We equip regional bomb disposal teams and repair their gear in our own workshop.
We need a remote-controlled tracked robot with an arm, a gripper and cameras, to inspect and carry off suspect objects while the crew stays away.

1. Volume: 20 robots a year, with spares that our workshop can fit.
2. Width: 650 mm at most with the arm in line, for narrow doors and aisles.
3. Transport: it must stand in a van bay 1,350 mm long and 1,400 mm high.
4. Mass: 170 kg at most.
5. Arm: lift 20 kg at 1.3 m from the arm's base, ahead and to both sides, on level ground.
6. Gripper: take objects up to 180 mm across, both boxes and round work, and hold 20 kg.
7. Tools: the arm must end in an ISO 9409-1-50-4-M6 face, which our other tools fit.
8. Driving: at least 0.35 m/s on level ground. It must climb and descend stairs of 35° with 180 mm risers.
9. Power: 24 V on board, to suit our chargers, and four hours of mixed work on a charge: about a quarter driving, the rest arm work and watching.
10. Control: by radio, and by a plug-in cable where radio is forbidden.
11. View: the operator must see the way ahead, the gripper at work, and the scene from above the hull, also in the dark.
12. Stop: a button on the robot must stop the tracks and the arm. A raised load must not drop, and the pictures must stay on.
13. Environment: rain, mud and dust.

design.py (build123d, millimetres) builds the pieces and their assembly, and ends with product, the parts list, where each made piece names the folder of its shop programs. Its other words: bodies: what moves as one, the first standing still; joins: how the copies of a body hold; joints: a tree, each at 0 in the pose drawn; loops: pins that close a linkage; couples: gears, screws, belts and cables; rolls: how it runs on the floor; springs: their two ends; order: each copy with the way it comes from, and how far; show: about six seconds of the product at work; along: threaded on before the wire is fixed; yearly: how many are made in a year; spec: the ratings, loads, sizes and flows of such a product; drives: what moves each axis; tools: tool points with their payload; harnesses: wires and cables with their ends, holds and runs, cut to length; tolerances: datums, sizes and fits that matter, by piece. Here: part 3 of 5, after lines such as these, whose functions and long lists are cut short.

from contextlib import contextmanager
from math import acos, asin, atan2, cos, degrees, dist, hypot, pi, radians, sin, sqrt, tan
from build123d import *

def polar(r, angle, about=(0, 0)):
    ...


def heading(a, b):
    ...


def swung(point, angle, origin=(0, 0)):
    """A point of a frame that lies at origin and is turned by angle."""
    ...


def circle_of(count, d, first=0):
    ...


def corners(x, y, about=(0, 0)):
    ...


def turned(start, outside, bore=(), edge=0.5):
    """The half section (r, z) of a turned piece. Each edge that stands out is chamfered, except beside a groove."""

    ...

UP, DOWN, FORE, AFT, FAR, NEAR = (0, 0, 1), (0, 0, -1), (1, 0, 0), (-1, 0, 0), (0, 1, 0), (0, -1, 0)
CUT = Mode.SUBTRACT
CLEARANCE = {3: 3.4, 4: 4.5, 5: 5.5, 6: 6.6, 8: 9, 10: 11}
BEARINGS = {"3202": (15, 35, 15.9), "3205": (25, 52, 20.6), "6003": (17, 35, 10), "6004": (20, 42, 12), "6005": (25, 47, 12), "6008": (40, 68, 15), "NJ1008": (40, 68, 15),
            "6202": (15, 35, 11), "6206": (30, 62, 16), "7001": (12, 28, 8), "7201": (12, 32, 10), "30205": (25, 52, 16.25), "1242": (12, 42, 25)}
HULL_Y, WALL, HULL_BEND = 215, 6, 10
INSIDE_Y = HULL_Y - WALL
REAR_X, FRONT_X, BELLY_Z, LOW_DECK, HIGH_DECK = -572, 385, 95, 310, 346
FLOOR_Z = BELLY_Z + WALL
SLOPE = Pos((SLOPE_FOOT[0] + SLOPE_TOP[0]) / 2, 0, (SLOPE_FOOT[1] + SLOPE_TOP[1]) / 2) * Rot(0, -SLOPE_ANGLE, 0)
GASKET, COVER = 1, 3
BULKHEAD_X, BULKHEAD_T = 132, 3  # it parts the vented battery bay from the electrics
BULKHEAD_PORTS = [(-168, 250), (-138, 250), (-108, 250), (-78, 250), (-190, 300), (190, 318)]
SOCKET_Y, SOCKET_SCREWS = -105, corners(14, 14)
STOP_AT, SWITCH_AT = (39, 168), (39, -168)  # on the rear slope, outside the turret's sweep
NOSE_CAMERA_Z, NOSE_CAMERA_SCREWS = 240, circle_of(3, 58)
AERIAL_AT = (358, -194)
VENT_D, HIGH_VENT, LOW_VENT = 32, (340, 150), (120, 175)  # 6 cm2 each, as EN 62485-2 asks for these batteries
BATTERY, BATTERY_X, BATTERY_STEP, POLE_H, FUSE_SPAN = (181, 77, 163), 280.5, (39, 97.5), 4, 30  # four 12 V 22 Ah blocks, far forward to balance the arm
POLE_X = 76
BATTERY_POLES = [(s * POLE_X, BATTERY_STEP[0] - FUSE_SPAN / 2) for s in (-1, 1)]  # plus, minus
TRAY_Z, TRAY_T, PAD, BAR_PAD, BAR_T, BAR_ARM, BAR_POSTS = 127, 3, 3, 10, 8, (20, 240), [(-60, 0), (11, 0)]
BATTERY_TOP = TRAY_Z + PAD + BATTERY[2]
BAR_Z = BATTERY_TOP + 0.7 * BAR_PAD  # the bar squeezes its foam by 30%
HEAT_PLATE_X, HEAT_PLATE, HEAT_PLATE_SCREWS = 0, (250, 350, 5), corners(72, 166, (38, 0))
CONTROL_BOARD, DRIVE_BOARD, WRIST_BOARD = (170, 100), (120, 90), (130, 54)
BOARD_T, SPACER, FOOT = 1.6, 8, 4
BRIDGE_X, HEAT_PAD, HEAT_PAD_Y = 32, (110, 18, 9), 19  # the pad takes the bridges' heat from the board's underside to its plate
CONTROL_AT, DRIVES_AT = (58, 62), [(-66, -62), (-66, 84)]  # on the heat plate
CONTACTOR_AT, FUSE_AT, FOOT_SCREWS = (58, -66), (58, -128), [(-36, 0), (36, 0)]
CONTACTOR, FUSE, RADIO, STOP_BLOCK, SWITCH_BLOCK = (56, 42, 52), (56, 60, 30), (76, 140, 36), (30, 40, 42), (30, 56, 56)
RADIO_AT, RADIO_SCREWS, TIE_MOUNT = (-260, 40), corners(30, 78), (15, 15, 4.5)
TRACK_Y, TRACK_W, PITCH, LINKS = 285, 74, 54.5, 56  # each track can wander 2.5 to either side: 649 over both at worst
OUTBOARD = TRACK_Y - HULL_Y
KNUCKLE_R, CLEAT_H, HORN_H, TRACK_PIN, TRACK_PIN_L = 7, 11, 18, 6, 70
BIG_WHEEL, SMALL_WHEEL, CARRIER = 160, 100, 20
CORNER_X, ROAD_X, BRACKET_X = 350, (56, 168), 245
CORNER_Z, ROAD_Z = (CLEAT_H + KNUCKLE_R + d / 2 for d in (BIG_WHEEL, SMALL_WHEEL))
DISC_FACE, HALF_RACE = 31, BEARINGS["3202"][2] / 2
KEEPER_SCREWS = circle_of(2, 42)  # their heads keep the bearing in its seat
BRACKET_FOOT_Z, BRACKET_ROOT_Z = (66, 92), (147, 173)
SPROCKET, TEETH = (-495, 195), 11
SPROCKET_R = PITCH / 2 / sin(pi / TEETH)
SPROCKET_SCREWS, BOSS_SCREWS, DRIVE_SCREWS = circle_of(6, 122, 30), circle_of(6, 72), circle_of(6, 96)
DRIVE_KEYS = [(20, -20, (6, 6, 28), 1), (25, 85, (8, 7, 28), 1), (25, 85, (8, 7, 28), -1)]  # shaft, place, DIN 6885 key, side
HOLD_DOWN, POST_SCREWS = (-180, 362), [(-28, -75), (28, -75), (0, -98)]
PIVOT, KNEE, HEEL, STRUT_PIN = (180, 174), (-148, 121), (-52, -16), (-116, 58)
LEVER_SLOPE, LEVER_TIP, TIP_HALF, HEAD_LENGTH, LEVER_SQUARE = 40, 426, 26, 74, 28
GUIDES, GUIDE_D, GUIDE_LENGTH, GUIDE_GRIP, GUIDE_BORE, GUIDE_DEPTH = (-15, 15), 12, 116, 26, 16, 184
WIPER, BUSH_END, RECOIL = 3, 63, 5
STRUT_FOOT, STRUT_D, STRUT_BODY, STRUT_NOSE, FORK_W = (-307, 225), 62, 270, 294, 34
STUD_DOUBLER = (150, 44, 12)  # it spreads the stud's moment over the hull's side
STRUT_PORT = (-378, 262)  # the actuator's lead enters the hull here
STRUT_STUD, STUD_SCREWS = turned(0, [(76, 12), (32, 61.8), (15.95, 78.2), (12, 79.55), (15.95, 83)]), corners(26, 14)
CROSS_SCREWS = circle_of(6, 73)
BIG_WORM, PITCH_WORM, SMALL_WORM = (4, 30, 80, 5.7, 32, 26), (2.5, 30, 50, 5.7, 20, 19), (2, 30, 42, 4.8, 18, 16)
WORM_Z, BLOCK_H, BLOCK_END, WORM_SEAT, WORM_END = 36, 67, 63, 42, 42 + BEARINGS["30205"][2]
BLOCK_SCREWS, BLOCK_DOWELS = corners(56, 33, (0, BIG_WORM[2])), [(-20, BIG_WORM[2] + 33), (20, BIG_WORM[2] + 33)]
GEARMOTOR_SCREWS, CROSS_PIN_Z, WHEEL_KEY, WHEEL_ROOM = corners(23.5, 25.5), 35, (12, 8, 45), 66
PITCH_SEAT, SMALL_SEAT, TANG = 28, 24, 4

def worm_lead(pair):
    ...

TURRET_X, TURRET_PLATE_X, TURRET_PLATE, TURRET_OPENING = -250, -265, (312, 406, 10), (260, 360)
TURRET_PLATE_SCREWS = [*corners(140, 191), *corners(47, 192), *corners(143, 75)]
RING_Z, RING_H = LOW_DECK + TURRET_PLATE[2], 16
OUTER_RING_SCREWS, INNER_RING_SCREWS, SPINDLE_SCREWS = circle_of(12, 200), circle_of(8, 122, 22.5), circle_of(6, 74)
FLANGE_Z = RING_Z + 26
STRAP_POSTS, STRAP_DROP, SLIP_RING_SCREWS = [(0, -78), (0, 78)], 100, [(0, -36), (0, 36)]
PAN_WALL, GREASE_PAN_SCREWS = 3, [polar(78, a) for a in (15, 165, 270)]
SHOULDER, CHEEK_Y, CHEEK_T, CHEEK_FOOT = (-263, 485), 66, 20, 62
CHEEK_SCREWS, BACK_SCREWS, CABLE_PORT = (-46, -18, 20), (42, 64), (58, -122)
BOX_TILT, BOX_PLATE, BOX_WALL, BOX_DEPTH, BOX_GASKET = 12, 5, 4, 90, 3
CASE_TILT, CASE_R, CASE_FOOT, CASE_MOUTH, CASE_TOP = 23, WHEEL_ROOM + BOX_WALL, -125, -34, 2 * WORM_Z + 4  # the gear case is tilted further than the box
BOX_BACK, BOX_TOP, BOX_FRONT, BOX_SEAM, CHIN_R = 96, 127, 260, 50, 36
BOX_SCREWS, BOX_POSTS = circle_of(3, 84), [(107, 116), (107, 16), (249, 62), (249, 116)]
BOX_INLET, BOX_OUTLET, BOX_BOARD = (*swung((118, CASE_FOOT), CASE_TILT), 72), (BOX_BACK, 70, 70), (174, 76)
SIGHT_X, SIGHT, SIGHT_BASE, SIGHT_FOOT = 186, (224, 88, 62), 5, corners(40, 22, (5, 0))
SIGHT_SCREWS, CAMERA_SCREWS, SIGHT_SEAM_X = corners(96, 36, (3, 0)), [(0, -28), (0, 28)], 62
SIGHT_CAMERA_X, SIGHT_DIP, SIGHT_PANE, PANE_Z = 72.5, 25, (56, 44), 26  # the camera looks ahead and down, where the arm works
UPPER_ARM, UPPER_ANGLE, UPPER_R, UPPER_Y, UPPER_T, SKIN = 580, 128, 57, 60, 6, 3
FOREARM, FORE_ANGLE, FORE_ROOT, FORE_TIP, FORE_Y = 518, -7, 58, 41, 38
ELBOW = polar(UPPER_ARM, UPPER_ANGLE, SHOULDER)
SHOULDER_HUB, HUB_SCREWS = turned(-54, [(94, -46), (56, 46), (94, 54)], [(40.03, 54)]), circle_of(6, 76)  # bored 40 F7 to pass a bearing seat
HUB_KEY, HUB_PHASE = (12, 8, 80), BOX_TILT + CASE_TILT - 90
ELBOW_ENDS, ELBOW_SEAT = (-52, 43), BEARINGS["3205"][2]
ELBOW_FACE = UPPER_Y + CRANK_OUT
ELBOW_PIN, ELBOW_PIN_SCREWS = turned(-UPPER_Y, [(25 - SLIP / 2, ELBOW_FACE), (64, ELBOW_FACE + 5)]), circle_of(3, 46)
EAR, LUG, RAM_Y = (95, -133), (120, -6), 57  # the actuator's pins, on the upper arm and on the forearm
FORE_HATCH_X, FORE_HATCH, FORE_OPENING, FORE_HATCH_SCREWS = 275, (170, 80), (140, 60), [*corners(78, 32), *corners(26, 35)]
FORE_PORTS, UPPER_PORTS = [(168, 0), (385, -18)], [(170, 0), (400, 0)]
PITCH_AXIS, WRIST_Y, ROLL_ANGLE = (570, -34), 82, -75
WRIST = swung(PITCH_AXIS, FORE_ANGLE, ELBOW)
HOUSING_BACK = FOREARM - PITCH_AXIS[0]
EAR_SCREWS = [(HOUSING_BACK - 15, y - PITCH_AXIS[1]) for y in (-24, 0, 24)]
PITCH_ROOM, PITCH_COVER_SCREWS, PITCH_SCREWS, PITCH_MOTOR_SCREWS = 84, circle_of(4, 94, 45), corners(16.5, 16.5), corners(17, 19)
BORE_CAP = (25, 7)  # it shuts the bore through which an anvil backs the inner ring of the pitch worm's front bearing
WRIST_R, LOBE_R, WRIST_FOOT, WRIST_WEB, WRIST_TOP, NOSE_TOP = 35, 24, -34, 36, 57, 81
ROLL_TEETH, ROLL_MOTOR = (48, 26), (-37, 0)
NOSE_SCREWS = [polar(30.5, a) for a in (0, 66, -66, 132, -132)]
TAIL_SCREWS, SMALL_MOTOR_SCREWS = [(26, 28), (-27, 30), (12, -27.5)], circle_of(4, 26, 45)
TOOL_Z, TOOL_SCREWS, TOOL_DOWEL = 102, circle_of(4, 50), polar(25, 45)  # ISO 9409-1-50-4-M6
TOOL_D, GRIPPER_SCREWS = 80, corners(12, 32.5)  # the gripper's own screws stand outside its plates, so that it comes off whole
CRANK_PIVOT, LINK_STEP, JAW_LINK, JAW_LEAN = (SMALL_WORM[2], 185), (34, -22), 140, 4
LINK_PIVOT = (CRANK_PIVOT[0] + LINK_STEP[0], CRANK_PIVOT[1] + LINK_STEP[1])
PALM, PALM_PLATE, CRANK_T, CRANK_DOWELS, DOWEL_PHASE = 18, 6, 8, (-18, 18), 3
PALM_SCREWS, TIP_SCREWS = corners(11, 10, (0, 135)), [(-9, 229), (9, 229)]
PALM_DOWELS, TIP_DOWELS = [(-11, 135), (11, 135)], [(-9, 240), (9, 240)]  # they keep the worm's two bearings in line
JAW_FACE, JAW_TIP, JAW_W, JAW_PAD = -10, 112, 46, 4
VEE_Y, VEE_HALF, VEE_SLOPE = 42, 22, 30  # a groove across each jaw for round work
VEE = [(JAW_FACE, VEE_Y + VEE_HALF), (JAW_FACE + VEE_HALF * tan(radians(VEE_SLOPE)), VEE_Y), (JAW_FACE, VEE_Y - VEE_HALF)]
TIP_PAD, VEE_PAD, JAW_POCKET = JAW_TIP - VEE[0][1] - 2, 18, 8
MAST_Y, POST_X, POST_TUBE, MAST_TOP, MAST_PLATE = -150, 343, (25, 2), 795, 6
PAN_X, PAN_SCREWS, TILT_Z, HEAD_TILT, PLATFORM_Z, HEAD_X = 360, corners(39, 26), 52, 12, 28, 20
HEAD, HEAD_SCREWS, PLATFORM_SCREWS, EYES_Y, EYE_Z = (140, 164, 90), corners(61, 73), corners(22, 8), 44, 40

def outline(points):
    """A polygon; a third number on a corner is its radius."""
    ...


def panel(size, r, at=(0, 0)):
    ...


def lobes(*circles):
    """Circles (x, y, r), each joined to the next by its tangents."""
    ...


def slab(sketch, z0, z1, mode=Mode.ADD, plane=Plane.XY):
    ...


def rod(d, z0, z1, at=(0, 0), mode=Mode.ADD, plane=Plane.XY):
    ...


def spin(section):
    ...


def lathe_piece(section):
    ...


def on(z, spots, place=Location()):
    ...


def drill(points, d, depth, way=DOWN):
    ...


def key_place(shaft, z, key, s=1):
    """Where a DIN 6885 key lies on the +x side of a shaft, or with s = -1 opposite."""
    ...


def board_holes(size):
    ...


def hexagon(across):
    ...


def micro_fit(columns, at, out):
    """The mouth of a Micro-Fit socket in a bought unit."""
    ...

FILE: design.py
def slip_ring_case():
    with BuildPart() as piece:
        spin(turned(-42, [(56, 13)], edge=1))
        slab(lobes((*SLIP_RING_SCREWS[0], 7), (0, 0, 29), (*SLIP_RING_SCREWS[1], 7)), 0, 6)
        drill(on(6, SLIP_RING_SCREWS), 5, 6)
        drill([(0, 0, 13)], 30.1, 45)
        drill([(0, 0, -28)], 36.1, 4.2)
    return piece.part


def slip_ring_rotor():
    return lathe_piece(turned(-32.1, [(36, -28.1), (30, 19), (25.9, 44)]))


def battery():
    with BuildPart() as piece:
        slab(panel(BATTERY, 4), 0, BATTERY[2])
        for at in BATTERY_POLES:
            rod(12, BATTERY[2], BATTERY[2] + POLE_H, at)
        drill(on(BATTERY[2] + POLE_H, BATTERY_POLES), 5, 10)
    return piece.part


def string_fuse():
    with BuildPart() as piece:
        slab(panel((FUSE_SPAN + 11, 12), 2), 0, 1)
        slab(panel((16, 12), 1), -3, 5)
        drill(on(1, circle_of(2, FUSE_SPAN)), CLEARANCE[5], 1)
    return piece.part


def heat_pad():
    with BuildPart() as piece:
        slab(panel(HEAT_PAD, 0), 0, HEAT_PAD[2])
    return piece.part


def footed_case(size, foot, screws, m):
    with BuildPart() as piece:
        slab(panel(foot, 3), 0, FOOT)
        slab(panel(size, 4), 0, size[2])
        drill(on(FOOT, screws), CLEARANCE[m], FOOT)
    return piece.part


def radio():
    with BuildPart() as piece:
        add(footed_case(RADIO, (76, 170), RADIO_SCREWS, 5))
        micro_fit(3, (0, 40, RADIO[2]), UP)
        drill([(0, -50, RADIO[2])], 8.4, 4)  # SMA
    return piece.part


def camera_block():
    with BuildPart() as piece:
        add(footed_case((50, 44, 50), (24, 66), CAMERA_SCREWS, 4))
        rod(20, 0, 12, plane=Plane(Pos(19, 0, 36) * Rot(0, 90 + SIGHT_DIP, 0)))
        micro_fit(3, (-25, 0, 30), AFT)
    return piece.part


def head_unit(lens, columns):
    with BuildPart() as piece:
        add(footed_case((48, 46, 64), (24, 66), CAMERA_SCREWS, 4))
        rod(lens, 24, 27, (0, EYE_Z), plane=Plane.YZ)
        micro_fit(columns, (-24, 0, EYE_Z), AFT)
    return piece.part


def nose_camera():
    with BuildPart() as piece:
        spin(turned(0, [(70, 4), (46, 48)], edge=1))
        drill(on(4, NOSE_CAMERA_SCREWS), CLEARANCE[5], 4)
        drill([(0, 0, 48)], 36, 3)
    return piece.part


def tether_socket():
    with BuildPart() as piece:
        spin(turned(-20, [(24, 0), (27, 12), (30, 26)], edge=1))
        slab(panel((38, 38), 4), 0, 3)
        drill(on(3, SOCKET_SCREWS), CLEARANCE[4], 3)
    return piece.part


def aerial():
    return lathe_piece(turned(-14, [(10, 0), (18, 24), (14, 70), (9, 200)], edge=1))


def breather():
    with BuildPart() as piece:
        slab(hexagon(36), 0, 4)
        spin(turned(-13, [(VENT_D, 0), (34, 7), (38, 11)]))
        drill([(0, 0, -13)], 28, 15, UP)
    return piece.part


def panel_head(knob):
    """The head of a switch for a 22 mm hole."""
    with BuildPart() as piece:
        spin(turned(-22, [(22, 0), *([(46, 8)] if knob else [(30, 13), (42, 26)])], edge=2))
        if knob:
            slab(panel((44, 12), 5), 8, 22)
    return piece.part


def contact_block(size):
    with BuildPart() as piece:
        slab(panel(size, 4), -size[2], 0)
        drill([(0, 0, 0)], 22, 18)
    return piece.part


def pan_base():
    with BuildPart() as piece:
        add(footed_case((66, 62, 26), (90, 64), PAN_SCREWS, 5))
        drill([(0, 0, 26)], 30.1, 14)
        drill([(0, 0, 16)], 36.1, 4.2)
    return piece.part


def pan_housing():
    with BuildPart() as piece:
        spin(turned(11.9, [(36, 15.9), (30, 27), (40, TILT_Z)]))
        rod(44, -22, 22, (0, TILT_Z), plane=Plane.XZ)
        rod(16, -28, 28, (0, TILT_Z), plane=Plane.XZ)
    return piece.part


def tilt_platform():
    with BuildPart() as piece:
        slab(outline([(-14, -14, 12), (14, -14, 12), (30, PLATFORM_Z), (-30, PLATFORM_Z)]), -27, 27, plane=Plane.XZ)
        slab(panel((70, 44.4), 0), -20, PLATFORM_Z - 5, CUT)
        drill([(0, 27, 0)], 16.1, 54, NEAR)
        drill(on(PLATFORM_Z, PLATFORM_SCREWS), 4, 5)
    return piece.part

# ================================================================ the run of the track
def wrap(wheel_r):
    """The radius on which the pins lie where the links touch a wheel."""
    return hypot(wheel_r + KNUCKLE_R + 0.1, PITCH / 2)


CORNERS = [(-CORNER_X, CORNER_Z), (CORNER_X, CORNER_Z)]
AFT_LINKS = 20  # from the middle of the bottom run back round the sprocket


def tangent(a, b):
    """The heading of the run from wheel a to wheel b, each (x, z, radius); a negative radius lies outside the loop."""
    return heading(a, b) - degrees(asin((b[2] - a[2]) / dist(a[:2], b[:2])))


def track_line(swing, reach):
    """The line of the pins, from the front corner wheel over the top to the rear one."""
    idler = (*swung(polar(reach, LEVER_SLOPE, KNEE), -swing, PIVOT), wrap(BIG_WHEEL / 2))
    knee, hold = (*swung(KNEE, -swing, PIVOT), wrap(SMALL_WHEEL / 2)), (*HOLD_DOWN, -wrap(SMALL_WHEEL / 2 + CLEAT_H - KNUCKLE_R))
    lifted = (tangent(knee, hold) - tangent(idler, knee)) % 360 < 180
    wheels = [(*CORNERS[1], idler[2]), idler, *[knee] * lifted, hold, (*SPROCKET, SPROCKET_R), (*CORNERS[0], idler[2])]
    line = []
    for before, wheel, after in zip(wheels[-1:] + wheels, wheels, wheels[1:] + wheels[:1]):
        way, sense = tangent(before, wheel), 1 if wheel[2] > 0 else -1
        arc = sense * (sense * (tangent(wheel, after) - way) % 360)
        line += [polar(wheel[2], way - 90 + arc * k / 120, wheel) for k in range(121)]
    return [(x, max(z, CLEAT_H)) for x, z in line]


def lay(line, start, count, corner, sense):
    """Pins one pitch apart along the line; a link that would cut the corner wheel lies against it."""
    pins, rim, k = [start], BIG_WHEEL / 2 + KNUCKLE_R, 1
    line = [start, *line]
    for _ in range(count):
        last = pins[-1]
        while dist(line[k], last) < PITCH:
            k += 1
        way = heading(line[k - 1], line[k])
        along, beside = swung((last[0] - line[k][0], last[1] - line[k][1]), -way)
        pin = polar(along + sqrt(PITCH ** 2 - beside ** 2), way, line[k])
        if dist(last, corner) < hypot(rim, PITCH):
            touching = heading(last, corner) - sense * degrees(asin(min(rim / dist(last, corner), 1)))
            if sense * (heading(last, pin) - touching) % 360 < 90:
                pin = polar(PITCH, touching, last)
        pins.append(pin)
    return pins


def track(swing, travel):
    """All pins, forward along the bottom run first, and the reach of the sprung idler that closes the loop."""
    start, reach = (TRACK_PHASE - travel % PITCH, CLEAT_H), LEVER_TIP + HEAD_LENGTH
    for _ in range(12):
        line = track_line(swing, reach)
        fore, aft = lay(line, start, LINKS - AFT_LINKS - 1, CORNERS[1], 1), lay(line[::-1], start, AFT_LINKS, CORNERS[0], -1)
        reach -= (dist(fore[-1], aft[-1]) - PITCH) / 1.8
    pins, passed = fore + aft[:0:-1], int(travel // PITCH) + SEATED
    return [pins[k - passed] for k in range(LINKS)], reach


TRACK_PHASE, SEATED = -20, 11  # the first link is the eleventh aft of the middle, the lowest in the sprocket's teeth
PINS, IDLER_REACH = track(0, 0)
LINK_ANGLES = [heading(a, b) for a, b in zip(PINS, PINS[1:] + PINS[:1])]
PIN_HEAD = IDLER_REACH - HEAD_LENGTH + GUIDE_GRIP - GUIDE_LENGTH - LEVER_TIP  # from the lever's tip
SPRING_FITTED = GUIDE_DEPTH + PIN_HEAD - 3


# ================================================================ putting it together
# Machine screws and plain nuts, but for the terminals, go on with a medium threadlocker, which also seals the tapped holes through the hull.
# Flanges that lie metal on metal have a film of sealant. Worms, gears, bushes and the ball screw run in grease.
PLACES, BODIES, JOINS, JOINTS, LOOPS, COUPLES, SPRINGS, DRIVES, ORDER = {}, {"hull": []}, [], [], [], [], [], [], []
BENCHES = [ORDER]
FLIP = Rot(180, 0, 0)
SIDES = {-1: "near", 1: "far"}
HULL_SIDES = {-1: "Hull side-1", 1: "Hull side-2"}


def lift(z):
    return Pos(0, 0, z)


def frame(origin, x, z):
    return Location(Plane(origin, x_dir=x, z_dir=z))


def side(at, y, turn=0, facing=-1):
    """A frame at (x, z) of the side view, with its own z along the robot's y."""
    return frame((at[0], y, at[1]), (cos(radians(turn)), 0, sin(radians(turn))), (0, facing, 0))


def point(place, *at):
    return [round(v, 4) for v in (place * Pos(*at or (0, 0, 0))).position]


def towards(place, way=UP, length=1):
    return [round(length * v, 6) for v in (place * Pos(*way)).position - place.position]


def lay_in(piece, body, place):
    PLACES.setdefault(piece, []).append(place)
    BODIES.setdefault(body, []).append(name := f"{piece}-{len(PLACES[piece])}")
    return name


def step(names, way, travel, **how):
    BENCHES[-1].append({"put": names, **({} if "path" in how or not BENCHES[-1] else {"from": list(way), "travel": travel}), **how})


def put(piece, body, place, way=UP, travel=60, **joined):
    """One copy, which comes from its own direction way; press=other and the like join it."""
    step([name := lay_in(piece, body, place)], towards(place, way), travel)
    for how, others in joined.items():
        JOINS.extend([name, other, how] for other in ([others] if isinstance(others, str) else others))
    return name


def unit(parts, place, way=UP, travel=60, **how):
    """The fixed and the moving parts of a bought unit: (piece, body) or (piece, body, its place in the unit)."""
    step(names := [lay_in(piece, body, place * own[0] if own else place) for piece, body, *own in parts], towards(place, way), travel, **how)
    return names


def several(piece, body, place, spots, travel=30):
    step(names := [lay_in(piece, body, place * Pos(*at)) for at in spots], towards(place), travel)
    return names


def from_inside(piece, body, place, spots=((0, 0),), travel=100):
    """Screws that come down through the deck and are driven from inside the hull."""
    for at in spots:
        unit([(piece, body)], place * Pos(*at), path=[towards(place, UP, travel), [0, 0, 300]])


def screws(kind, m, length, body, place, spots=((0, 0),)):
    return several(f"{kind} screw M{m}x{length}", body, place, spots, length + 2)


@contextmanager
def bench(name, way=UP, travel=200, **how):
    """What is built aside, and then goes in as one."""
    BENCHES.append([])
    yield
    ORDER.append({"group": name, "steps": BENCHES.pop()})
    step(["@" + name], way, travel, **how)


def bearing(code, place, housing, housing_body, shaft_body, way=UP, travel=40):
    inner, outer = unit([(f"Bearing {code} inner", shaft_body), (f"Bearing {code} outer", housing_body)], place, way, travel)
    if housing:
        JOINS.append([outer, housing, "press"])
    return inner, outer


def pressed(part, *rings):
    JOINS.extend([r, part, "press"] for r in rings)


def hinge(name, parent, place, way=UP, moves=None, **more):
    JOINTS.append({"name": name, "type": "hinge", "on": parent, "moves": moves or name, "at": point(place), "axis": towards(place, way), **more})


def slide(name, parent, place, way, **more):
    hinge(name, parent, place, way, type="slide", **more)


def loop(a, b, place, way=UP):
    LOOPS.append({"between": [a, b], "at": point(place), "axis": towards(place, way)})


def drive(joint, by, rated, peak, speed, brake=False, **more):
    DRIVES.append({"joint": joint, "by": by, "rated": rated, "peak": peak, "speed": speed, "brake": brake, **more})


def clipped(pin, shaft, grip, body, place, way=FORE):
    """A headed pin with its clip; the pin's own z runs from its head."""
    name = put(pin, body, place, DOWN, grip + 8)
    put(f"Clip {shaft}", body, place * lift(grip) * Rot(0, 0, heading((0, 0), way)), FORE, 25)
    return name


def board(piece, size, body, place):
    several("Board spacer", body, place, board_holes(size), 10)
    name = put(piece, body, place * lift(SPACER))
    screws("Button", 3, 6, body, place * lift(SPACER + BOARD_T), board_holes(size))
    return name


def drive_board(body, plate, place):
    put("Heat pad", body, place * Pos(0, HEAT_PAD_Y), glue=plate)
    board("Drive board", DRIVE_BOARD, body, place)


def twin_wheel(name, disc, carrier, carrier_body, seat, s):
    axle = frame(seat.position, FORE, (0, -s, 0))
    inner, _ = bearing("3202", seat * lift(-HALF_RACE), carrier, carrier_body, name)
    screws("Button", 5, 10, carrier_body, seat * lift(HALF_RACE), KEEPER_SCREWS)
    for way in (Location(), FLIP):
        put(disc, name, axle * way, travel=30)
    put("Wheel axle", name, axle, DOWN, 90, press=inner)
    put("Axle washer", name, axle * lift(DISC_FACE), travel=18)
    put("Axle nut", name, axle * lift(DISC_FACE + 2.5), travel=15)  # tightened to 30 N m: 85 MPa on the discs' bosses
    hinge(name, carrier_body, side((seat.position.X, seat.position.Z), s * TRACK_Y, facing=1))


def worm_drive(joint, stage, wheel, mount, body, gearmotor, path, seat=Location(), sense=-1):
    """Block, worm and gearmotor; the wheel's axis is the stage's z, and the block is dowelled to its mount at seat."""
    worm_body, axis = f"{joint} worm", stage * frame((0, BIG_WORM[2], WORM_Z), NEAR, FORE)
    face = stage * frame((BLOCK_END, BIG_WORM[2], WORM_Z), FAR, AFT)
    with bench(f"{joint} drive", path=[towards(stage, move) for move in path]):
        block = put("Worm block", body, stage)
        with bench(f"{joint} cartridge", towards(axis), 140):  # both cones are pressed onto the bare worm; the cups slide into the blind bore with it
            worm = put("Large worm", worm_body, axis)
            deep, _ = bearing("30205", axis * lift(-WORM_END), block, body, worm_body, DOWN)
            inner, _ = bearing("30205", axis * lift(WORM_SEAT), block, body, worm_body)
            motor = unit([(gearmotor, body), (gearmotor + " shaft", worm_body)], face, DOWN)  # foil shims under its flange set the bearings' play
            put("Cross pin", worm_body, axis * frame((0, -14, CROSS_PIN_Z), FORE, FAR), travel=30, press=worm)
            pressed(worm, deep, inner)
        screws("Cap", 5, 20, body, face * lift(-8) * FLIP, GEARMOTOR_SCREWS)
    pressed(mount, *several("Block dowel", body, stage * seat * lift(-6), BLOCK_DOWELS, 80))
    hinge(worm_body, body, axis)
    COUPLES.append({"follows": worm_body, "drive": joint, "ratio": sense * BIG_WORM[1], "between": [worm, wheel]})
    return motor


# ---------------------------------------------------------------- hull and running gear
HEAT = Pos(HEAT_PLATE_X, 0, FLOOR_Z + HEAT_PLATE[2])
NOSE = frame((FRONT_X, 0, NOSE_CAMERA_Z), UP, FORE)
BULKHEAD = frame((BULKHEAD_X, 0, 0), FAR, FORE)


def weld_hull():
    """TIG welded, then bored and painted."""
    pan = put("Hull pan", "hull", Location())
    tray = put("Battery tray", "hull", Location(), weld=pan)
    put("Battery frame", "hull", Pos(BATTERY_X, 0, TRAY_Z), weld=tray)
    JOINS.extend([post, tray, "weld"] for post in several("Battery post", "hull", Pos(BATTERY_X, 0), BAR_POSTS))
    bulkhead = put("Bulkhead", "hull", BULKHEAD, FAR, weld=pan)
    near = put("Hull side", "hull", side((0, 0), -INSIDE_Y), weld=[pan, bulkhead])
    far = put("Hull side", "hull", side((0, 0), HULL_Y), DOWN, weld=[pan, bulkhead])
    for s in SIDES:
        put("Stud doubler", "hull", side(STRUT_FOOT, s * INSIDE_Y, 0, -s), weld=HULL_SIDES[s])
    put("Hull deck", "hull", Location(), travel=200, weld=[pan, near, far, bulkhead])
    for at in BULKHEAD_PORTS:
        pressed(bulkhead, *unit([("Bulkhead grommet", "hull")], BULKHEAD * Pos(*at), path=[[-60, 0, 0], [0, -at[0], 0], [0, 0, 200]]))


def fit_sprocket(s):
    name = f"{SIDES[s]} sprocket"
    wall, axis = side(SPROCKET, s * HULL_Y, 0, s), side(SPROCKET, s * HULL_Y, heading(SPROCKET, PINS[0]), s)
    motor = unit([("Track gearmotor", "hull", wall * lift(-WALL)), ("Track gearmotor sleeve", name, axis * lift(-WALL))], Location(),
                 path=[[0, -s * 18, 0], [230, 0, 0], [0, -s * 60, 0], [0, 0, 250]])
    with bench(name + " shaft", towards(wall), 60):
        housing = put("Drive housing", "hull", wall)
        first, _ = bearing("6206", wall * lift(41), housing, "hull", name, DOWN, 70)
        shaft = put("Drive shaft", name, axis, DOWN, 120, press=first)
        pressed(shaft, bearing("6206", wall * lift(-1), housing, "hull", name, DOWN, 60)[0])
        put("Drive seal", "hull", wall * lift(61), press=housing)
        for seat in DRIVE_KEYS:
            put("Key {}x{}x{}".format(*seat[2]), name, axis * Location(key_place(*seat)), travel=10, press=shaft)
    screws("Cap", 6, 30, "hull", wall * lift(10), DRIVE_SCREWS)
    with bench(name, towards(wall), 90):
        put("Sprocket hub", name, axis)
        put("Sprocket boss", name, axis, DOWN)
        screws("Sunk", 6, 16, name, axis * lift(70) * FLIP, BOSS_SCREWS)
        put("Sprocket ring", name, axis * lift(OUTBOARD - 5), DOWN)
        put("Sprocket rim", name, axis, DOWN)
        screws("Cap", 8, 45, name, axis * lift(45) * FLIP, SPROCKET_SCREWS)
    put("Sprocket cover", name, axis)
    screws("Sunk", 10, 25, name, axis * lift(109))
    hinge(name, "hull", side(SPROCKET, s * TRACK_Y, facing=1))
    drive(name, motor, 62, 150, 250, True)  # 1.11 N m x 72 x 0.78


def fit_cross_shaft():
    """It keeps the two levers in step."""
    axis = side(PIVOT, 0, 90)
    for s in SIDES:
        if s > 0:
            put("Cross shaft", "idler arms", axis, DOWN, 620)
        wall = side(PIVOT, s * HULL_Y, 0, s)
        with bench(f"{SIDES[s]} cross housing", towards(wall), 100):
            housing = put("Cross housing", "hull", wall)
            put("Cross bush", "hull", wall, press=housing)
            put("Cross seal", "hull", wall * lift(-5), DOWN, press=housing)
        screws("Cap", 6, 16, "hull", wall * lift(10), CROSS_SCREWS)
    hinge("idler arms", "hull", axis, DOWN, range=[-5, 85])


def fit_beam(s):
    beam = side((0, 0), s * TRACK_Y) * Rot(0, 90 + 90 * s, 0)
    with bench(f"{SIDES[s]} beam", DOWN):
        name = put("Wheel beam", "hull", beam)
        for x in (-BRACKET_X, BRACKET_X):
            put("Beam bracket", "hull", beam * Pos(x, 0, -OUTBOARD))
            screws("Cap", 8, 35, "hull", beam * lift(-CARRIER / 2) * FLIP, [(x, -z) for z in BRACKET_FOOT_Z])
        for k, x in enumerate(sorted(i * x for x in (CORNER_X, *ROAD_X) for i in (-1, 1)), 1):
            disc, z = ("Large disc", CORNER_Z) if abs(x) == CORNER_X else ("Small disc", ROAD_Z)
            twin_wheel(f"{SIDES[s]} wheel {k}", disc, name, "hull", beam * Pos(x, z), s)
    from_inside("Cap screw M10x25", "hull", beam * lift(-OUTBOARD - WALL) * FLIP, [(x, -z) for x in (-BRACKET_X, BRACKET_X) for z in BRACKET_ROOT_Z])


def running(swing, travel):
    """Both tracks, link by link, with the idler arms lowered by swing and the robot driven forward by travel."""
    pins, reach = track(swing, travel)
    angles = [heading(a, b) for a, b in zip(pins, pins[1:] + pins[:1])]
    turn = (heading(SPROCKET, PINS[0]) - heading(SPROCKET, pins[0]) + 90) % 360 - 90
    move = {"idler arms": swing, "roll": travel}
    for s, word in SIDES.items():
        move |= {f"{word} sprocket": turn, f"{word} tensioner": IDLER_REACH - reach}
        move |= {link_name(s, 0): (angles[0] - LINK_ANGLES[0] + turn + 180) % 360 - 180}
        move |= {link_name(s, k): bend_at(angles, k) - bend_at(LINK_ANGLES, k) for k in range(1, LINKS)}
        move |= {f"{word} {wheel}": degrees(2 * travel / BIG_WHEEL) for wheel in ("wheel 1", "wheel 6", "idler")}
        move |= {f"{word} {wheel}": degrees(2 * travel / SMALL_WHEEL) for wheel in ("wheel 2", "wheel 3", "wheel 4", "wheel 5", "roller")}
    return {name: round(value, 5) for name, value in move.items()}


def fit_lever(s):
    word, hub, wall = SIDES[s], side(PIVOT, s * TRACK_Y), side(STRUT_FOOT, s * HULL_Y, 0, s)
    knee = hub * Pos(*KNEE) * Rot(0, 0, LEVER_SLOPE)
    tip, slider, guides = knee * Pos(IDLER_REACH, 0), f"{word} tensioner", []
    with bench(f"{word} lever", (0, s, 0), 100):
        lever = put("Idler lever", "idler arms", hub)
        twin_wheel(f"{word} knee roller", "Small disc", lever, "idler arms", knee, s)
        for y in GUIDES:
            mouth = knee * frame((LEVER_TIP, y, 0), FAR, FORE)
            seat = mouth * lift(-GUIDE_DEPTH)
            SPRINGS.append({"copy": put("Tension spring", "idler arms", seat, travel=190), "from": ["idler arms", point(seat)], "to": [slider, point(seat, 0, 0, SPRING_FITTED)]})
            guides.append(put("Guide pin", slider, mouth * lift(PIN_HEAD), travel=90))
            put("Guide bush", "idler arms", mouth, travel=110, press=lever)
            put("Guide wiper", "idler arms", mouth * lift(-WIPER), press=lever)
        with bench(f"{word} recoil stop", towards(knee, FORE), 30):  # set again as the track wears
            put("Stop screw", "idler arms", tip * frame((-HEAD_LENGTH - RECOIL - 4, 0, 0), UP, FORE))
            put("Thin nut M6", "idler arms", knee * frame((LEVER_TIP, 0, 0), UP, FORE), DOWN, 30)
        with bench(f"{word} idler head", towards(knee, FORE), 60):
            head = put("Idler head", slider, tip, glue=guides)  # retaining compound
            twin_wheel(f"{word} idler", "Large disc", head, slider, tip, s)
    end = side(PIVOT, s * (TRACK_Y + CARRIER / 2), 0, s)
    put("End cap", "idler arms", end)
    screws("Sunk", 10, 25, "idler arms", end * lift(8))
    # The track stops the idler: 6.8 further out with the arms half lowered, and 1.6 more by its pins' play. The guides have another 4.6 for wear.
    slackest = {joint: value for joint, value in running(45, 144).items() if joint not in (slider, "roll")}
    slide(slider, "idler arms", tip, AFT, range=[-8.4, RECOIL], after=slackest)

    pin = swung(STRUT_PIN, 0, PIVOT)
    strut = side(STRUT_FOOT, s * TRACK_Y, heading(STRUT_FOOT, pin)) * frame((0, 0, 0), UP, FORE)
    with bench(f"{word} strut", path=[[-45, 0, -6], [0, 150 * s, 0]]):
        put("Strut stud", "hull", wall)
        actuator = unit([("Strut body", f"{word} strut", strut), ("Strut rod", f"{word} strut rod", strut * lift(dist(STRUT_FOOT, pin)))], Location(), (0, s, 0))
        put("Clip 16", "hull", wall * lift(78.2) * Rot(0, 0, -90 * s), FORE, 25)
    from_inside("Cap screw M8x30", "hull", wall * lift(-WALL - STUD_DOUBLER[2]) * FLIP, STUD_SCREWS)
    clipped("Fork pin", 16, FORK_W + 0.3, f"{word} strut rod", side(pin, s * (TRACK_Y + FORK_W / 2), 0, -s))
    put("Side grommet", "hull", side(STRUT_PORT, s * HULL_Y, 0, -s), DOWN, 15, press=HULL_SIDES[s])
    hinge(f"{word} strut", "hull", strut, FORE, range=[-1.7, 8.4])
    slide(f"{word} strut rod", f"{word} strut", strut, UP, range=[-5, 169])
    loop(f"{word} strut rod", "idler arms", side(pin, s * TRACK_Y))
    drive("idler arms", actuator, 240, 350, 5.7, True)  # each of the two: 5 kN at 11 mm/s; the lever is 47 mm at its shortest and 110 or more on the ground


def link_name(s, k):
    return f"{SIDES[s]} link {k + 1}"


def bend_at(angles, k):
    return (angles[k] - angles[k - 1] + 180) % 360 - 180


def fit_track(s):
    word, seats = SIDES[s], [side(pin, s * TRACK_Y, angle) for pin, angle in zip(PINS, LINK_ANGLES)]
    steel = []
    for k, seat in enumerate(seats):
        name, place = link_name(s, k), seat * Rot(-90, 0, 0)
        with bench(name, towards(place, DOWN), 30):
            steel.append(put("Link core", name, place))
            put("Track link", name, place, overmould=steel[k])
    pins = [lay_in("Track pin", link_name(s, k), seat * lift(-TRACK_PIN_L / 2)) for k, seat in enumerate(seats)]
    step(pins, (0, s, 0), TRACK_W + 5)
    for k, seat in enumerate(seats):
        pressed(steel[k], pins[k])
        bend = round(bend_at(LINK_ANGLES, k))
        hinge(link_name(s, k), link_name(s, k - 1) if k else f"{word} sprocket", seat, **({"range": [-45 - bend, 65 - bend], "limp": True} if k else {"range": [0, 1.2]}))
    loop(link_name(s, LINKS - 1), link_name(s, 0), seats[0])

    wall, roller = side(HOLD_DOWN, s * HULL_Y) * Rot(0, 90 + 90 * s, 0), f"{word} roller"
    with bench(roller):
        put("Roller post", "hull", wall)
        axle = put("Roller axle", "hull", wall)
        screws("Cap", 10, 25, "hull", wall * FLIP)
        with bench(roller + " drum", (0, s, 0), 80):
            drum = put("Roller", roller, wall)
            pressed(axle, bearing("6004", wall * lift(39), drum, roller, "hull", DOWN)[0], bearing("6202", wall * lift(91), drum, roller, "hull")[0])
        put("Roller cap", "hull", wall * lift(102))
        screws("Sunk", 8, 20, "hull", wall * lift(109))
    from_inside("Cap screw M8x16", "hull", wall * lift(-WALL) * FLIP, [(x, -z) for x, z in POST_SCREWS])
    hinge(roller, "hull", side(HOLD_DOWN, s * TRACK_Y))


def fit_electrics():
    with bench("electrics", path=[[0, 0, 8], [TURRET_PLATE_X - HEAT_PLATE_X, 0, 0], [0, 0, 250]]):
        plate = put("Heat plate", "hull", HEAT * lift(-HEAT_PLATE[2]))
        board("Control board", CONTROL_BOARD, "hull", HEAT * Pos(*CONTROL_AT) * Rot(0, 0, 90))
        for at in DRIVES_AT:
            drive_board("hull", plate, HEAT * Pos(*at) * Rot(0, 0, 90))
        for piece, at in (("Contactor", CONTACTOR_AT), ("Fuse holder", FUSE_AT)):
            put(piece, "hull", HEAT * Pos(*at))
            screws("Button", 4, 8, "hull", HEAT * Pos(*at, FOOT), FOOT_SCREWS)
    screws("Button", 5, 10, "hull", HEAT, HEAT_PLATE_SCREWS)
    floor = Pos(*RADIO_AT, FLOOR_Z) * Rot(0, 0, 90)
    put("Radio", "hull", floor, travel=250)
    screws("Button", 5, 10, "hull", floor * lift(FOOT), RADIO_SCREWS)
    put("Driving camera", "hull", NOSE)
    screws("Button", 5, 10, "hull", NOSE * lift(4), NOSE_CAMERA_SCREWS)
    put("Tether socket", "hull", SLOPE * Pos(0, SOCKET_Y))
    screws("Button", 4, 8, "hull", SLOPE * Pos(0, SOCKET_Y, 3), SOCKET_SCREWS)
    for piece, at in (("Stop button", STOP_AT), ("Main switch", SWITCH_AT)):
        unit([(piece + " contacts", "hull")], SLOPE * Pos(*at, -WALL), path=[[50, 0, 0], [120, -at[1], 0], [0, 0, 200]])
        put(piece, "hull", SLOPE * Pos(*at))
    put("Aerial", "hull", Pos(*AERIAL_AT, HIGH_DECK))
    unit([("Thin nut M10", "hull")], Pos(*AERIAL_AT, HIGH_DECK - WALL) * FLIP, path=[[0, 0, -30], [-150, 100, 0], [0, 0, 200]])
    for place in (Pos(*HIGH_VENT, HIGH_DECK), frame((FRONT_X, *LOW_VENT), FAR, FORE)):
        put("Breather", "hull", place)
        unit([("Breather nut", "hull")], place * lift(-WALL) * FLIP, path=[towards(place, DOWN, 20), [-120, 0, 0], [0, 0, 250]])


def fit_batteries():
    """Each goes down where the rear row stands, and the front row slides forward. A fuse joins the two of a side in series."""
    for s in SIDES:
        unit([("Battery mat", "hull")], Pos(BATTERY_X, s * BATTERY_STEP[1], TRAY_Z), path=[[0, 0, 100], [-55, 0, 0], [0, 0, 200]])
        JOINS.append([BODIES["hull"][-1], "Battery tray-1", "glue"])
    for row in (1, -1):
        for s in SIDES:
            place = Pos(BATTERY_X + row * BATTERY_STEP[0], s * BATTERY_STEP[1], TRAY_Z + PAD) * Rot(0, 0, 90 * row)
            unit([("Battery", "hull")], place, path=[[0, 0, 1], *[[-2 * BATTERY_STEP[0], 0, 0]] * (row > 0), [0, 0, 300]])
    poles, bar_at = Pos(BATTERY_X, 0, BATTERY_TOP + POLE_H), Pos(BATTERY_X, 0, BAR_Z)
    several("String fuse", "hull", poles, [(0, s * (BATTERY_STEP[1] - POLE_X)) for s in SIDES])
    several("Button screw M5x10", "hull", poles * lift(1), [at for s in SIDES for at in corners(FUSE_SPAN / 2, BATTERY_STEP[1] + s * POLE_X)], 100)
    with bench("battery bar", path=[[0, 0, 15], [-55, 0, 0], [0, 0, 100]]):
        bar = put("Battery bar", "hull", bar_at)
        for row in (1, -1):
            put("Bar pad", "hull", bar_at * Pos(row * BATTERY_STEP[0], 0, -BAR_PAD), DOWN, glue=bar)
    screws("Button", 6, 20, "hull", bar_at * lift(BAR_T), BAR_POSTS)


# ---------------------------------------------------------------- turret and arm
RING = Pos(TURRET_X, 0, RING_Z)
BOX = side(SHOULDER, -CHEEK_Y - CHEEK_T, BOX_TILT)
CASE = BOX * Rot(0, 0, CASE_TILT)
ROOF = BOX * frame((SIGHT_X, BOX_TOP, (BOX_DEPTH + BOX_WALL) / 2), FORE, FAR)
UPPER, FOREARM_AT, PITCH_AT = side(SHOULDER, 0, UPPER_ANGLE), side(ELBOW, 0, FORE_ANGLE), side(WRIST, 0, FORE_ANGLE)
RAM_FOOT, RAM_HEAD = swung(EAR, UPPER_ANGLE, SHOULDER), swung(LUG, FORE_ANGLE, ELBOW)
RAM = side(RAM_FOOT, -RAM_Y, heading(RAM_FOOT, RAM_HEAD)) * frame((0, 0, 0), DOWN, FORE)
WRIST_AT = Pos(WRIST[0], -WRIST_Y, WRIST[1])
HAND = WRIST_AT * Rot(0, 0, ROLL_ANGLE)
PAN = Pos(PAN_X, MAST_Y, MAST_TOP)
TILT = PAN * lift(TILT_Z) * Rot(0, -HEAD_TILT, 0)


def fit_turret():
    under, spindle_at, top = frame((TURRET_X, 0, LOW_DECK), NEAR, DOWN), RING * Rot(0, 0, 180), Pos(TURRET_X, 0, FLANGE_Z)
    strap = Pos(TURRET_X, 0, LOW_DECK - STRAP_DROP)
    edge, tilt = [TURRET_PLATE_X, -TURRET_PLATE[1] / 2, LOW_DECK], 12  # the motor's end is hooked under the deck, and the plate swung down
    with bench("turret unit", turn={"at": edge, "axis": FORE, "angle": tilt}, path=[[0, *polar(30, tilt)], [0, 0, 200]]):
        plate = put("Turret plate", "hull", RING * lift(-TURRET_PLATE[2]))
        unit([("Slewing ring outer", "hull"), ("Slewing ring inner", "turret")], RING)
        screws("Sunk", 8, 20, "hull", under, OUTER_RING_SCREWS)
        spindle = put("Turret spindle", "turret", spindle_at, travel=110)
        with bench("turret fork"):
            put("Turret flange", "turret", RING)
            put("Near cheek", "turret", side(SHOULDER, -CHEEK_Y), FAR)
            put("Far cheek", "turret", side(SHOULDER, CHEEK_Y + CHEEK_T), FAR)
            screws("Sunk", 10, 30, "turret", RING * lift(RING_H) * FLIP, [(x, s * (CHEEK_Y + CHEEK_T / 2)) for x in CHEEK_SCREWS for s in SIDES])
        screws("Sunk", 8, 20, "turret", top, INNER_RING_SCREWS + SPINDLE_SCREWS)
        put("Spindle bush", "turret", RING * lift(17), press=spindle)
        back = top * frame((-CHEEK_FOOT, 0, 0), NEAR, AFT)
        put("Turret back", "turret", back)
        screws("Button", 6, 16, "turret", back * lift(4), [(s * (CHEEK_Y + CHEEK_T / 2), z) for s in SIDES for z in BACK_SCREWS])
        put("Key 12x8x45", "turret", spindle_at * Location(key_place(40, -35, WHEEL_KEY)), press=spindle)
        wheel = put("Worm wheel", "turret", under * lift(WORM_Z) * Rot(0, 0, 90), travel=70)
        put("Lock nut M40", "turret", under * lift(WORM_Z + BIG_WORM[4] / 2))
        motor = worm_drive("turret", under, wheel, plate, "hull", "Turret gearmotor", [(0, 10, 0), (0, 0, 100)])
        screws("Cap", 8, 75, "hull", under * lift(BLOCK_H), BLOCK_SCREWS)
        with bench("grease pan", DOWN, 100):
            put("Drive seal", "hull", under * lift(BLOCK_H + 2), press=put("Grease pan", "hull", under))
        screws("Button", 5, 12, "hull", under * lift(6), GREASE_PAN_SCREWS)
        several("Strap post", "hull", strap * lift(STRAP_DROP) * FLIP, STRAP_POSTS)
        JOINS.append([unit([("Slip ring case", "hull"), ("Slip ring rotor", "turret")], strap, DOWN)[1], spindle, "glue"])  # a weak retaining compound
        put("Slip ring strap", "hull", strap * lift(-4), DOWN)
        screws("Button", 6, 10, "hull", strap * lift(-4) * FLIP, STRAP_POSTS)
        screws("Button", 5, 10, "hull", strap * lift(-4) * FLIP, SLIP_RING_SCREWS)
        fit_upper_arm()
    for at in TURRET_PLATE_SCREWS:
        put("Button screw M6x16", "hull", Pos(TURRET_PLATE_X, 0, RING_Z) * Pos(*at), travel=200)
    hinge("turret", "hull", RING, range=[-180, 180])
    drive("turret", motor, 165, 260, 12, True)  # 0.19 N m x 108 x 0.72 x 30 x 0.38


def fit_upper_arm():
    arm, axis = "upper arm", side(SHOULDER, 0, HUB_PHASE)
    with bench(arm, towards(UPPER, FORE)):
        far = put("Far arm cheek", arm, UPPER * lift(-UPPER_Y))
        web = put("Upper arm web", arm, UPPER, travel=150, weld=far)
        near = put("Near arm cheek", arm, UPPER * lift(UPPER_Y - UPPER_T), weld=web)
        put("Ear bush", arm, UPPER * Pos(*EAR, RAM_Y), press=near)
        unit([("Shoulder hub", arm, axis)], Location(), towards(UPPER, FORE), 700)
        for way in (Location(), FLIP):
            screws("Sunk", 8, 16, arm, UPPER * way * lift(UPPER_Y), HUB_SCREWS)
    with bench("shoulder shaft", FAR, 280):
        shaft = put("Shoulder shaft", arm, axis)
        pressed(shaft, bearing("6008", axis * lift(-86), "Far cheek-1", "turret", arm, travel=270)[0])
        put("Shoulder spacer", arm, axis * FLIP, DOWN, 250)
        for flank in (-1, 1):
            put("Key 12x8x80", arm, axis * Location(key_place(40, 0, HUB_KEY, flank)), press=shaft)
    put("Shoulder spacer", arm, axis, travel=110)
    put("Shoulder seal", "turret", axis * lift(CHEEK_Y), travel=110, press="Near cheek-1")
    pressed(shaft, bearing("NJ1008", axis * lift(71), "Near cheek-1", "turret", arm, travel=110)[0])  # 20 kN from the worm wheel at peak torque
    with bench("drive box", NEAR, 100):
        back = put("Box back", "turret", BOX)
        JOINS.extend([post, back, "weld"] for post in several("Box post", "turret", BOX, BOX_POSTS))
        lower = put("Lower rim", "turret", BOX, weld=back)
        upper = put("Upper rim", "turret", BOX, weld=[back, lower])
        drive_board("turret", back, BOX * Pos(*BOX_BOARD, BOX_PLATE))
    screws("Button", 5, 16, "turret", BOX * lift(BOX_PLATE), BOX_SCREWS)
    for flank in (-1, 1):
        seat = axis * Location(key_place(40, CHEEK_Y + CHEEK_T + 25, WHEEL_KEY, flank))
        pressed(shaft, *unit([("Key 12x8x45", arm)], seat, path=[towards(seat, UP, 6), [0, -100, 0]]))
    wheel = put("Worm wheel", arm, CASE * lift(WORM_Z) * Rot(0, 0, -90), travel=100)
    put("Lock nut M40", arm, CASE * lift(WORM_Z + BIG_WORM[4] / 2))
    motor = worm_drive("shoulder", CASE * lift(2 * WORM_Z) * FLIP, wheel, "Near cheek-1", "turret", "Shoulder gearmotor", [(0, 9.2, 0), (0, 0, -88), (0, -250, 0)],
                       lift(2 * WORM_Z) * Rot(0, 180, 0), 1)
    with bench("gear case", path=[[0, -86, 0], towards(CASE, FAR, 250)]):
        put("Drive seal", "turret", CASE * lift(CASE_TOP - 1), press=put("Gear case", "turret", CASE))
    screws("Cap", 8, 90, "turret", CASE * lift(CASE_TOP) * Rot(0, 0, 180), BLOCK_SCREWS)
    put("Box grommet", "turret", BOX * frame(BOX_INLET, UP, (*polar(1, CASE_TILT + 90), 0)), DOWN, 20, press=lower)
    put("Box grommet", "turret", BOX * frame(BOX_OUTLET, UP, FORE), DOWN, 20, press=upper)
    hinge("shoulder", "turret", axis, DOWN, arm, range=[-22, 118])
    drive("shoulder", motor, 610, 900, 6, True)  # 0.33 N m x 226 x 0.72 x 30 x 0.38


def fit_sight():
    top = ROOF * lift(SIGHT_BASE)
    put("Sight base", "turret", ROOF)
    screws("Button", 4, 10, "turret", top, SIGHT_FOOT)
    put("Turret camera", "turret", top * Pos(SIGHT_CAMERA_X, 0))
    screws("Button", 4, 8, "turret", top * Pos(SIGHT_CAMERA_X, 0, FOOT), CAMERA_SCREWS)
    wire_sight()
    with bench("sight hood", towards(ROOF), 80):
        hood = put("Sight hood", "turret", top)
        put("Sight window", "turret", top * frame((SIGHT[0] / 2 - 2, 0, PANE_Z), FAR, FORE), glue=hood)
    screws("Cap", 4, 10, "turret", top * lift(6), SIGHT_SCREWS)

def build_gripper():
    hand, palm, worm_at = "gripper", HAND * Location(Plane.XZ), HAND * lift(CRANK_PIVOT[1]) * GRIP_PHASE
    block = put("Palm block", hand, HAND)
    with bench("tip block", UP, 30):
        tip = put("Tip block", hand, HAND)
        with bench("grip cartridge", DOWN, 30):
            worm = put("Small worm", "grip worm", worm_at)
            pressed(worm, bearing("7001", worm_at * lift(-SMALL_SEAT - 8), block, hand, "grip worm", DOWN)[0])
            pressed(worm, bearing("7001", worm_at * lift(SMALL_SEAT), tip, hand, "grip worm")[0])  # foil shims behind it set the play
    wheels = {}
    for s, word in ((1, "first"), (-1, "second")):
        half, crank, link, jaw = palm * Rot(0, 90 - 90 * s, 0), f"{word} crank", f"{word} jaw link", f"{word} jaw"
        crank_at, link_at = (half * Pos(*at) * Rot(0, 0, 90 - JAW_LEAN) for at in (CRANK_PIVOT, LINK_PIVOT))
        jaw_at = half * Pos(*polar(JAW_LINK, 90 - JAW_LEAN, CRANK_PIVOT))
        with bench(f"{word} finger", towards(half, FORE), 60):
            wheels[s] = put("Jaw wheel", crank, palm * Pos(s * CRANK_PIVOT[0], CRANK_PIVOT[1]) * Rot(0, 0, 90 - s * JAW_LEAN - DOWEL_PHASE))
            dowels = several("Crank dowel", crank, crank_at * lift(-16), [(x, 0) for x in CRANK_DOWELS])
            pressed(wheels[s], *dowels)
            for way in (Location(), FLIP):
                put("Jaw crank", crank, crank_at * way * lift(9), press=dowels[1])
            finger = put("Jaw", jaw, jaw_at, FAR)
            put("Jaw pad", jaw, jaw_at * frame((JAW_FACE, JAW_TIP - 1 - TIP_PAD / 2, 0), FAR, AFT), glue=finger)
            for i in (-1, 1):
                way = i * (90 + VEE_SLOPE)
                put("Vee pad", jaw, jaw_at * frame((*polar(15, way, VEE[1]), 0), (*polar(1, way), 0), (*polar(1, way + 90 * i), 0)), glue=finger)
            put("Jaw link", link, link_at, NEAR)
            for at in (crank_at, link_at):
                clipped("Knuckle pin", 8, 34.3, jaw, at * Pos(JAW_LINK, 0, -17.15), AFT)
        hinge("jaws" if s > 0 else crank, hand, crank_at, DOWN, crank, range=[-15.4, 27])
        hinge(link, hand, link_at, DOWN, range=[-15.4, 27])
        hinge(jaw, crank, jaw_at, range=[-15.4, 27])
        loop(link, jaw, jaw_at * Pos(*LINK_STEP))
    for s in (1, -1):
        face = palm * Rot(0, 90 - 90 * s, 0) * lift(PALM)
        put("Palm plate", hand, face)
        screws("Button", 5, 16, hand, face * lift(PALM_PLATE), PALM_SCREWS + TIP_SCREWS)
    for holder, spots in ((block, PALM_DOWELS), (tip, TIP_DOWELS)):
        pressed(holder, *several("Palm dowel", hand, palm * lift(-22.5), spots, 50))
    for s in (1, -1):
        for x, y in (CRANK_PIVOT, LINK_PIVOT):
            clipped("Palm pin", 8, 2 * (PALM + PALM_PLATE) + 0.2, hand, palm * Pos(s * x, y, PALM + PALM_PLATE) * FLIP, (s, 0))
    hinge("grip worm", hand, worm_at)
    COUPLES.append({"follows": "grip worm", "drive": "jaws", "ratio": -SMALL_WORM[1], "between": [worm, wheels[1]]})
    COUPLES.append({"follows": "second crank", "drive": "grip worm", "ratio": -1 / SMALL_WORM[1], "between": [wheels[-1], worm]})


GRIP_PHASE = Rot(0, 0, -30)


def build_wrist():
    wrist, beside = "wrist", WRIST_AT * Pos(*ROLL_MOTOR)
    pinion_phase = Rot(0, 0, 180 / ROLL_TEETH[1])
    put("Wrist body", wrist, WRIST_AT)
    with bench("pitch shaft", FAR, 60):
        shaft = put("Pitch shaft", wrist, side(WRIST, 0))
        put("Cable bush", wrist, side(WRIST, -35), press=shaft)
    screws("Sunk", 6, 16, wrist, side(WRIST, -39, 0, 1), PITCH_SCREWS)
    roll = unit([("Roll gearmotor", wrist), ("Roll gearmotor shaft", "roll pinion", pinion_phase)], beside * lift(WRIST_WEB), DOWN, 100)
    grip = unit([("Grip gearmotor", wrist), ("Grip gearmotor shaft", "grip worm", Rot(0, 0, ROLL_ANGLE) * GRIP_PHASE)], WRIST_AT * lift(WRIST_WEB), DOWN, 100)
    for place in (beside, WRIST_AT):
        screws("Sunk", 3, 10, wrist, place * lift(WRIST_WEB + 5), SMALL_MOTOR_SCREWS)
    put("Grip shaft", "grip worm", HAND * GRIP_PHASE)
    pinion = put("Roll pinion", "roll pinion", beside * pinion_phase, glue=roll[1])
    with bench("wrist nose", UP, 130):
        nose = put("Wrist nose", wrist, WRIST_AT)
        inner, _ = bearing("3205", WRIST_AT * lift(NOSE_TOP - BEARINGS["3205"][2]), nose, wrist, "gripper")
        spindle = put("Roll spindle", "gripper", HAND, DOWN, press=inner)  # the inner ring lies on a tube anvil
    put("Roll seal", wrist, WRIST_AT * lift(83), travel=100, press=put("Seal cap", wrist, WRIST_AT, travel=100))
    screws("Sunk", 4, 40, wrist, WRIST_AT * lift(87), NOSE_SCREWS)
    flange = put("Tool flange", "gripper", HAND, travel=100)
    put("Lock nut M17", "gripper", HAND * lift(93), travel=80)
    put("Flange dowel", "gripper", HAND * Pos(*TOOL_DOWEL, TOOL_Z - 8), press=flange)
    hinge("wrist roll", wrist, WRIST_AT * lift(70), moves="gripper")
    hinge("roll pinion", wrist, beside * lift(WRIST_WEB))
    COUPLES.append({"follows": "roll pinion", "drive": "wrist roll", "ratio": -ROLL_TEETH[0] / ROLL_TEETH[1], "between": [pinion, spindle]})
    drive("wrist roll", roll, 22, 30, 36, True)  # 0.036 N m x 560 x 0.6 x 48 / 26
    drive("jaws", grip, 150, 180, 3.7, True, **{"with": "wrist roll"})  # 0.062 N m x 370 x 0.65 x 30 x 0.34 for both cranks: 535 N at each pad
    return shaft


def fit_forearm():
    arm = "forearm"
    with bench(arm, towards(UPPER, FORE)):
        far = put("Far forearm side", arm, FOREARM_AT * lift(-FORE_Y))
        inner = [put(piece, arm, FOREARM_AT * Pos(*at), travel=100, weld=far) for piece, at in (("Elbow hub", (0, 0)), ("Lug boss", LUG), ("Forearm web", (0, 0)))]
        put("Near forearm side", arm, FOREARM_AT * lift(FORE_Y - SKIN), weld=inner)
        bearing("3205", FOREARM_AT * lift(ELBOW_ENDS[0] + ELBOW_SEAT) * FLIP, inner[0], arm, "upper arm")
        put("Elbow sleeve", "upper arm", FOREARM_AT, travel=90)
        bearing("3205", FOREARM_AT * lift(ELBOW_ENDS[1] - ELBOW_SEAT), inner[0], arm, "upper arm")
        put("Elbow spacer", "upper arm", FOREARM_AT)
        put("Shim ring", "upper arm", FOREARM_AT * lift(ELBOW_ENDS[0]) * FLIP)  # a pack of shims, picked to fill the welded fork
        for at in FORE_PORTS:
            put("Arm grommet", arm, FOREARM_AT * Pos(*at, -FORE_Y), DOWN, press=far)
    elbow = UPPER * Pos(UPPER_ARM, 0)
    put("Elbow pin", "upper arm", elbow, travel=150)
    screws("Sunk", 5, 10, "upper arm", elbow * lift(ELBOW_FACE + 5), ELBOW_PIN_SCREWS)
    put("End cap", "upper arm", elbow * FLIP * lift(UPPER_Y))
    screws("Sunk", 10, 25, "upper arm", elbow * FLIP * lift(UPPER_Y + 8))
    hinge("elbow", "upper arm", elbow, moves=arm, range=[-9, 131])


def fit_wrist():
    arm, hatch = "forearm", FOREARM_AT * Pos(FORE_HATCH_X, 0, -FORE_Y - GASKET)
    axis = PITCH_AT * frame((0, PITCH_WORM[2], 0), NEAR, FORE)
    phase, face = Rot(0, 0, -FORE_ANGLE * PITCH_WORM[1]), axis * lift(HOUSING_BACK)
    on_forearm = {"outlet": grip("Arm grommet", 2), "t1": tie("Far forearm side-1", arm, FOREARM_AT * Pos(470, -22, -FORE_Y) * FLIP)}
    with bench("wrist unit", towards(PITCH_AT, FORE), 160):
        housing = put("Pitch housing", arm, PITCH_AT)
        deep, _ = bearing("7201", axis * lift(PITCH_SEAT), housing, arm, "pitch worm", DOWN, 125)
        near, _ = bearing("6005", PITCH_AT * lift(23), housing, arm, "wrist", DOWN, 80)
        with bench("wrist", NEAR, 100):
            shaft = build_wrist()
        wheel = put("Pitch wheel", "wrist", side(WRIST, 0, 90), DOWN, 80)
        with bench("pitch cover", FAR, 30):
            cover = put("Pitch cover", arm, PITCH_AT)
            pressed(shaft, near, bearing("6003", PITCH_AT * lift(-FORE_Y), cover, arm, "wrist")[0])
        screws("Button", 4, 12, arm, PITCH_AT * FLIP * lift(44), PITCH_COVER_SCREWS)
        put("Lock nut M17", "wrist", PITCH_AT * FLIP * lift(FORE_Y))
        with bench("pitch cartridge", towards(axis, DOWN), 120, lead=worm_lead(PITCH_WORM), at=point(axis)):
            worm = put("Pitch worm", "pitch worm", axis * phase)
            pressed(worm, deep, bearing("7201", axis * lift(-PITCH_SEAT - 10), housing, arm, "pitch worm", DOWN)[0])
        put("Bore cap", arm, axis * lift(-HOUSING_BACK - BORE_CAP[1]), travel=20, press=housing)
        motor = unit([("Pitch gearmotor", arm), ("Pitch gearmotor shaft", "pitch worm", phase)], face, DOWN)
        screws("Cap", 4, 12, arm, face * lift(-5) * FLIP, PITCH_MOTOR_SCREWS)
        wire_wrist(on_forearm)
        put("Wrist tail", "wrist", WRIST_AT, DOWN)
        screws("Cap", 4, 12, "wrist", WRIST_AT * lift(WRIST_FOOT - 5) * FLIP, [(x, -y) for x, y in TAIL_SCREWS])
    for s, way in ((1, Location()), (-1, FLIP)):
        screws("Button", 6, 12, arm, PITCH_AT * way * lift(FORE_Y), [(x, s * y) for x, y in EAR_SCREWS])
    with bench("gripper", UP, 70):
        build_gripper()
    screws("Cap", 6, 16, "gripper", HAND * lift(TOOL_Z + 8), GRIPPER_SCREWS)
    with bench("forearm hatch", FAR, 60):
        put("Forearm hatch", arm, hatch * lift(-COVER))
        put("Forearm hatch gasket", arm, hatch)
        board("Wrist board", WRIST_BOARD, arm, hatch)
    screws("Button", 3, 8, arm, hatch * FLIP * lift(COVER), FORE_HATCH_SCREWS)
    hinge("wrist pitch", arm, PITCH_AT, DOWN, "wrist", range=[0, 188])
    hinge("pitch worm", arm, axis)
    COUPLES.append({"follows": "pitch worm", "drive": "wrist pitch", "ratio": -PITCH_WORM[1], "between": [worm, wheel]})
    drive("wrist pitch", motor, 110, 150, 12, True)  # 0.12 N m x 113 x 0.72 x 30 x 0.38
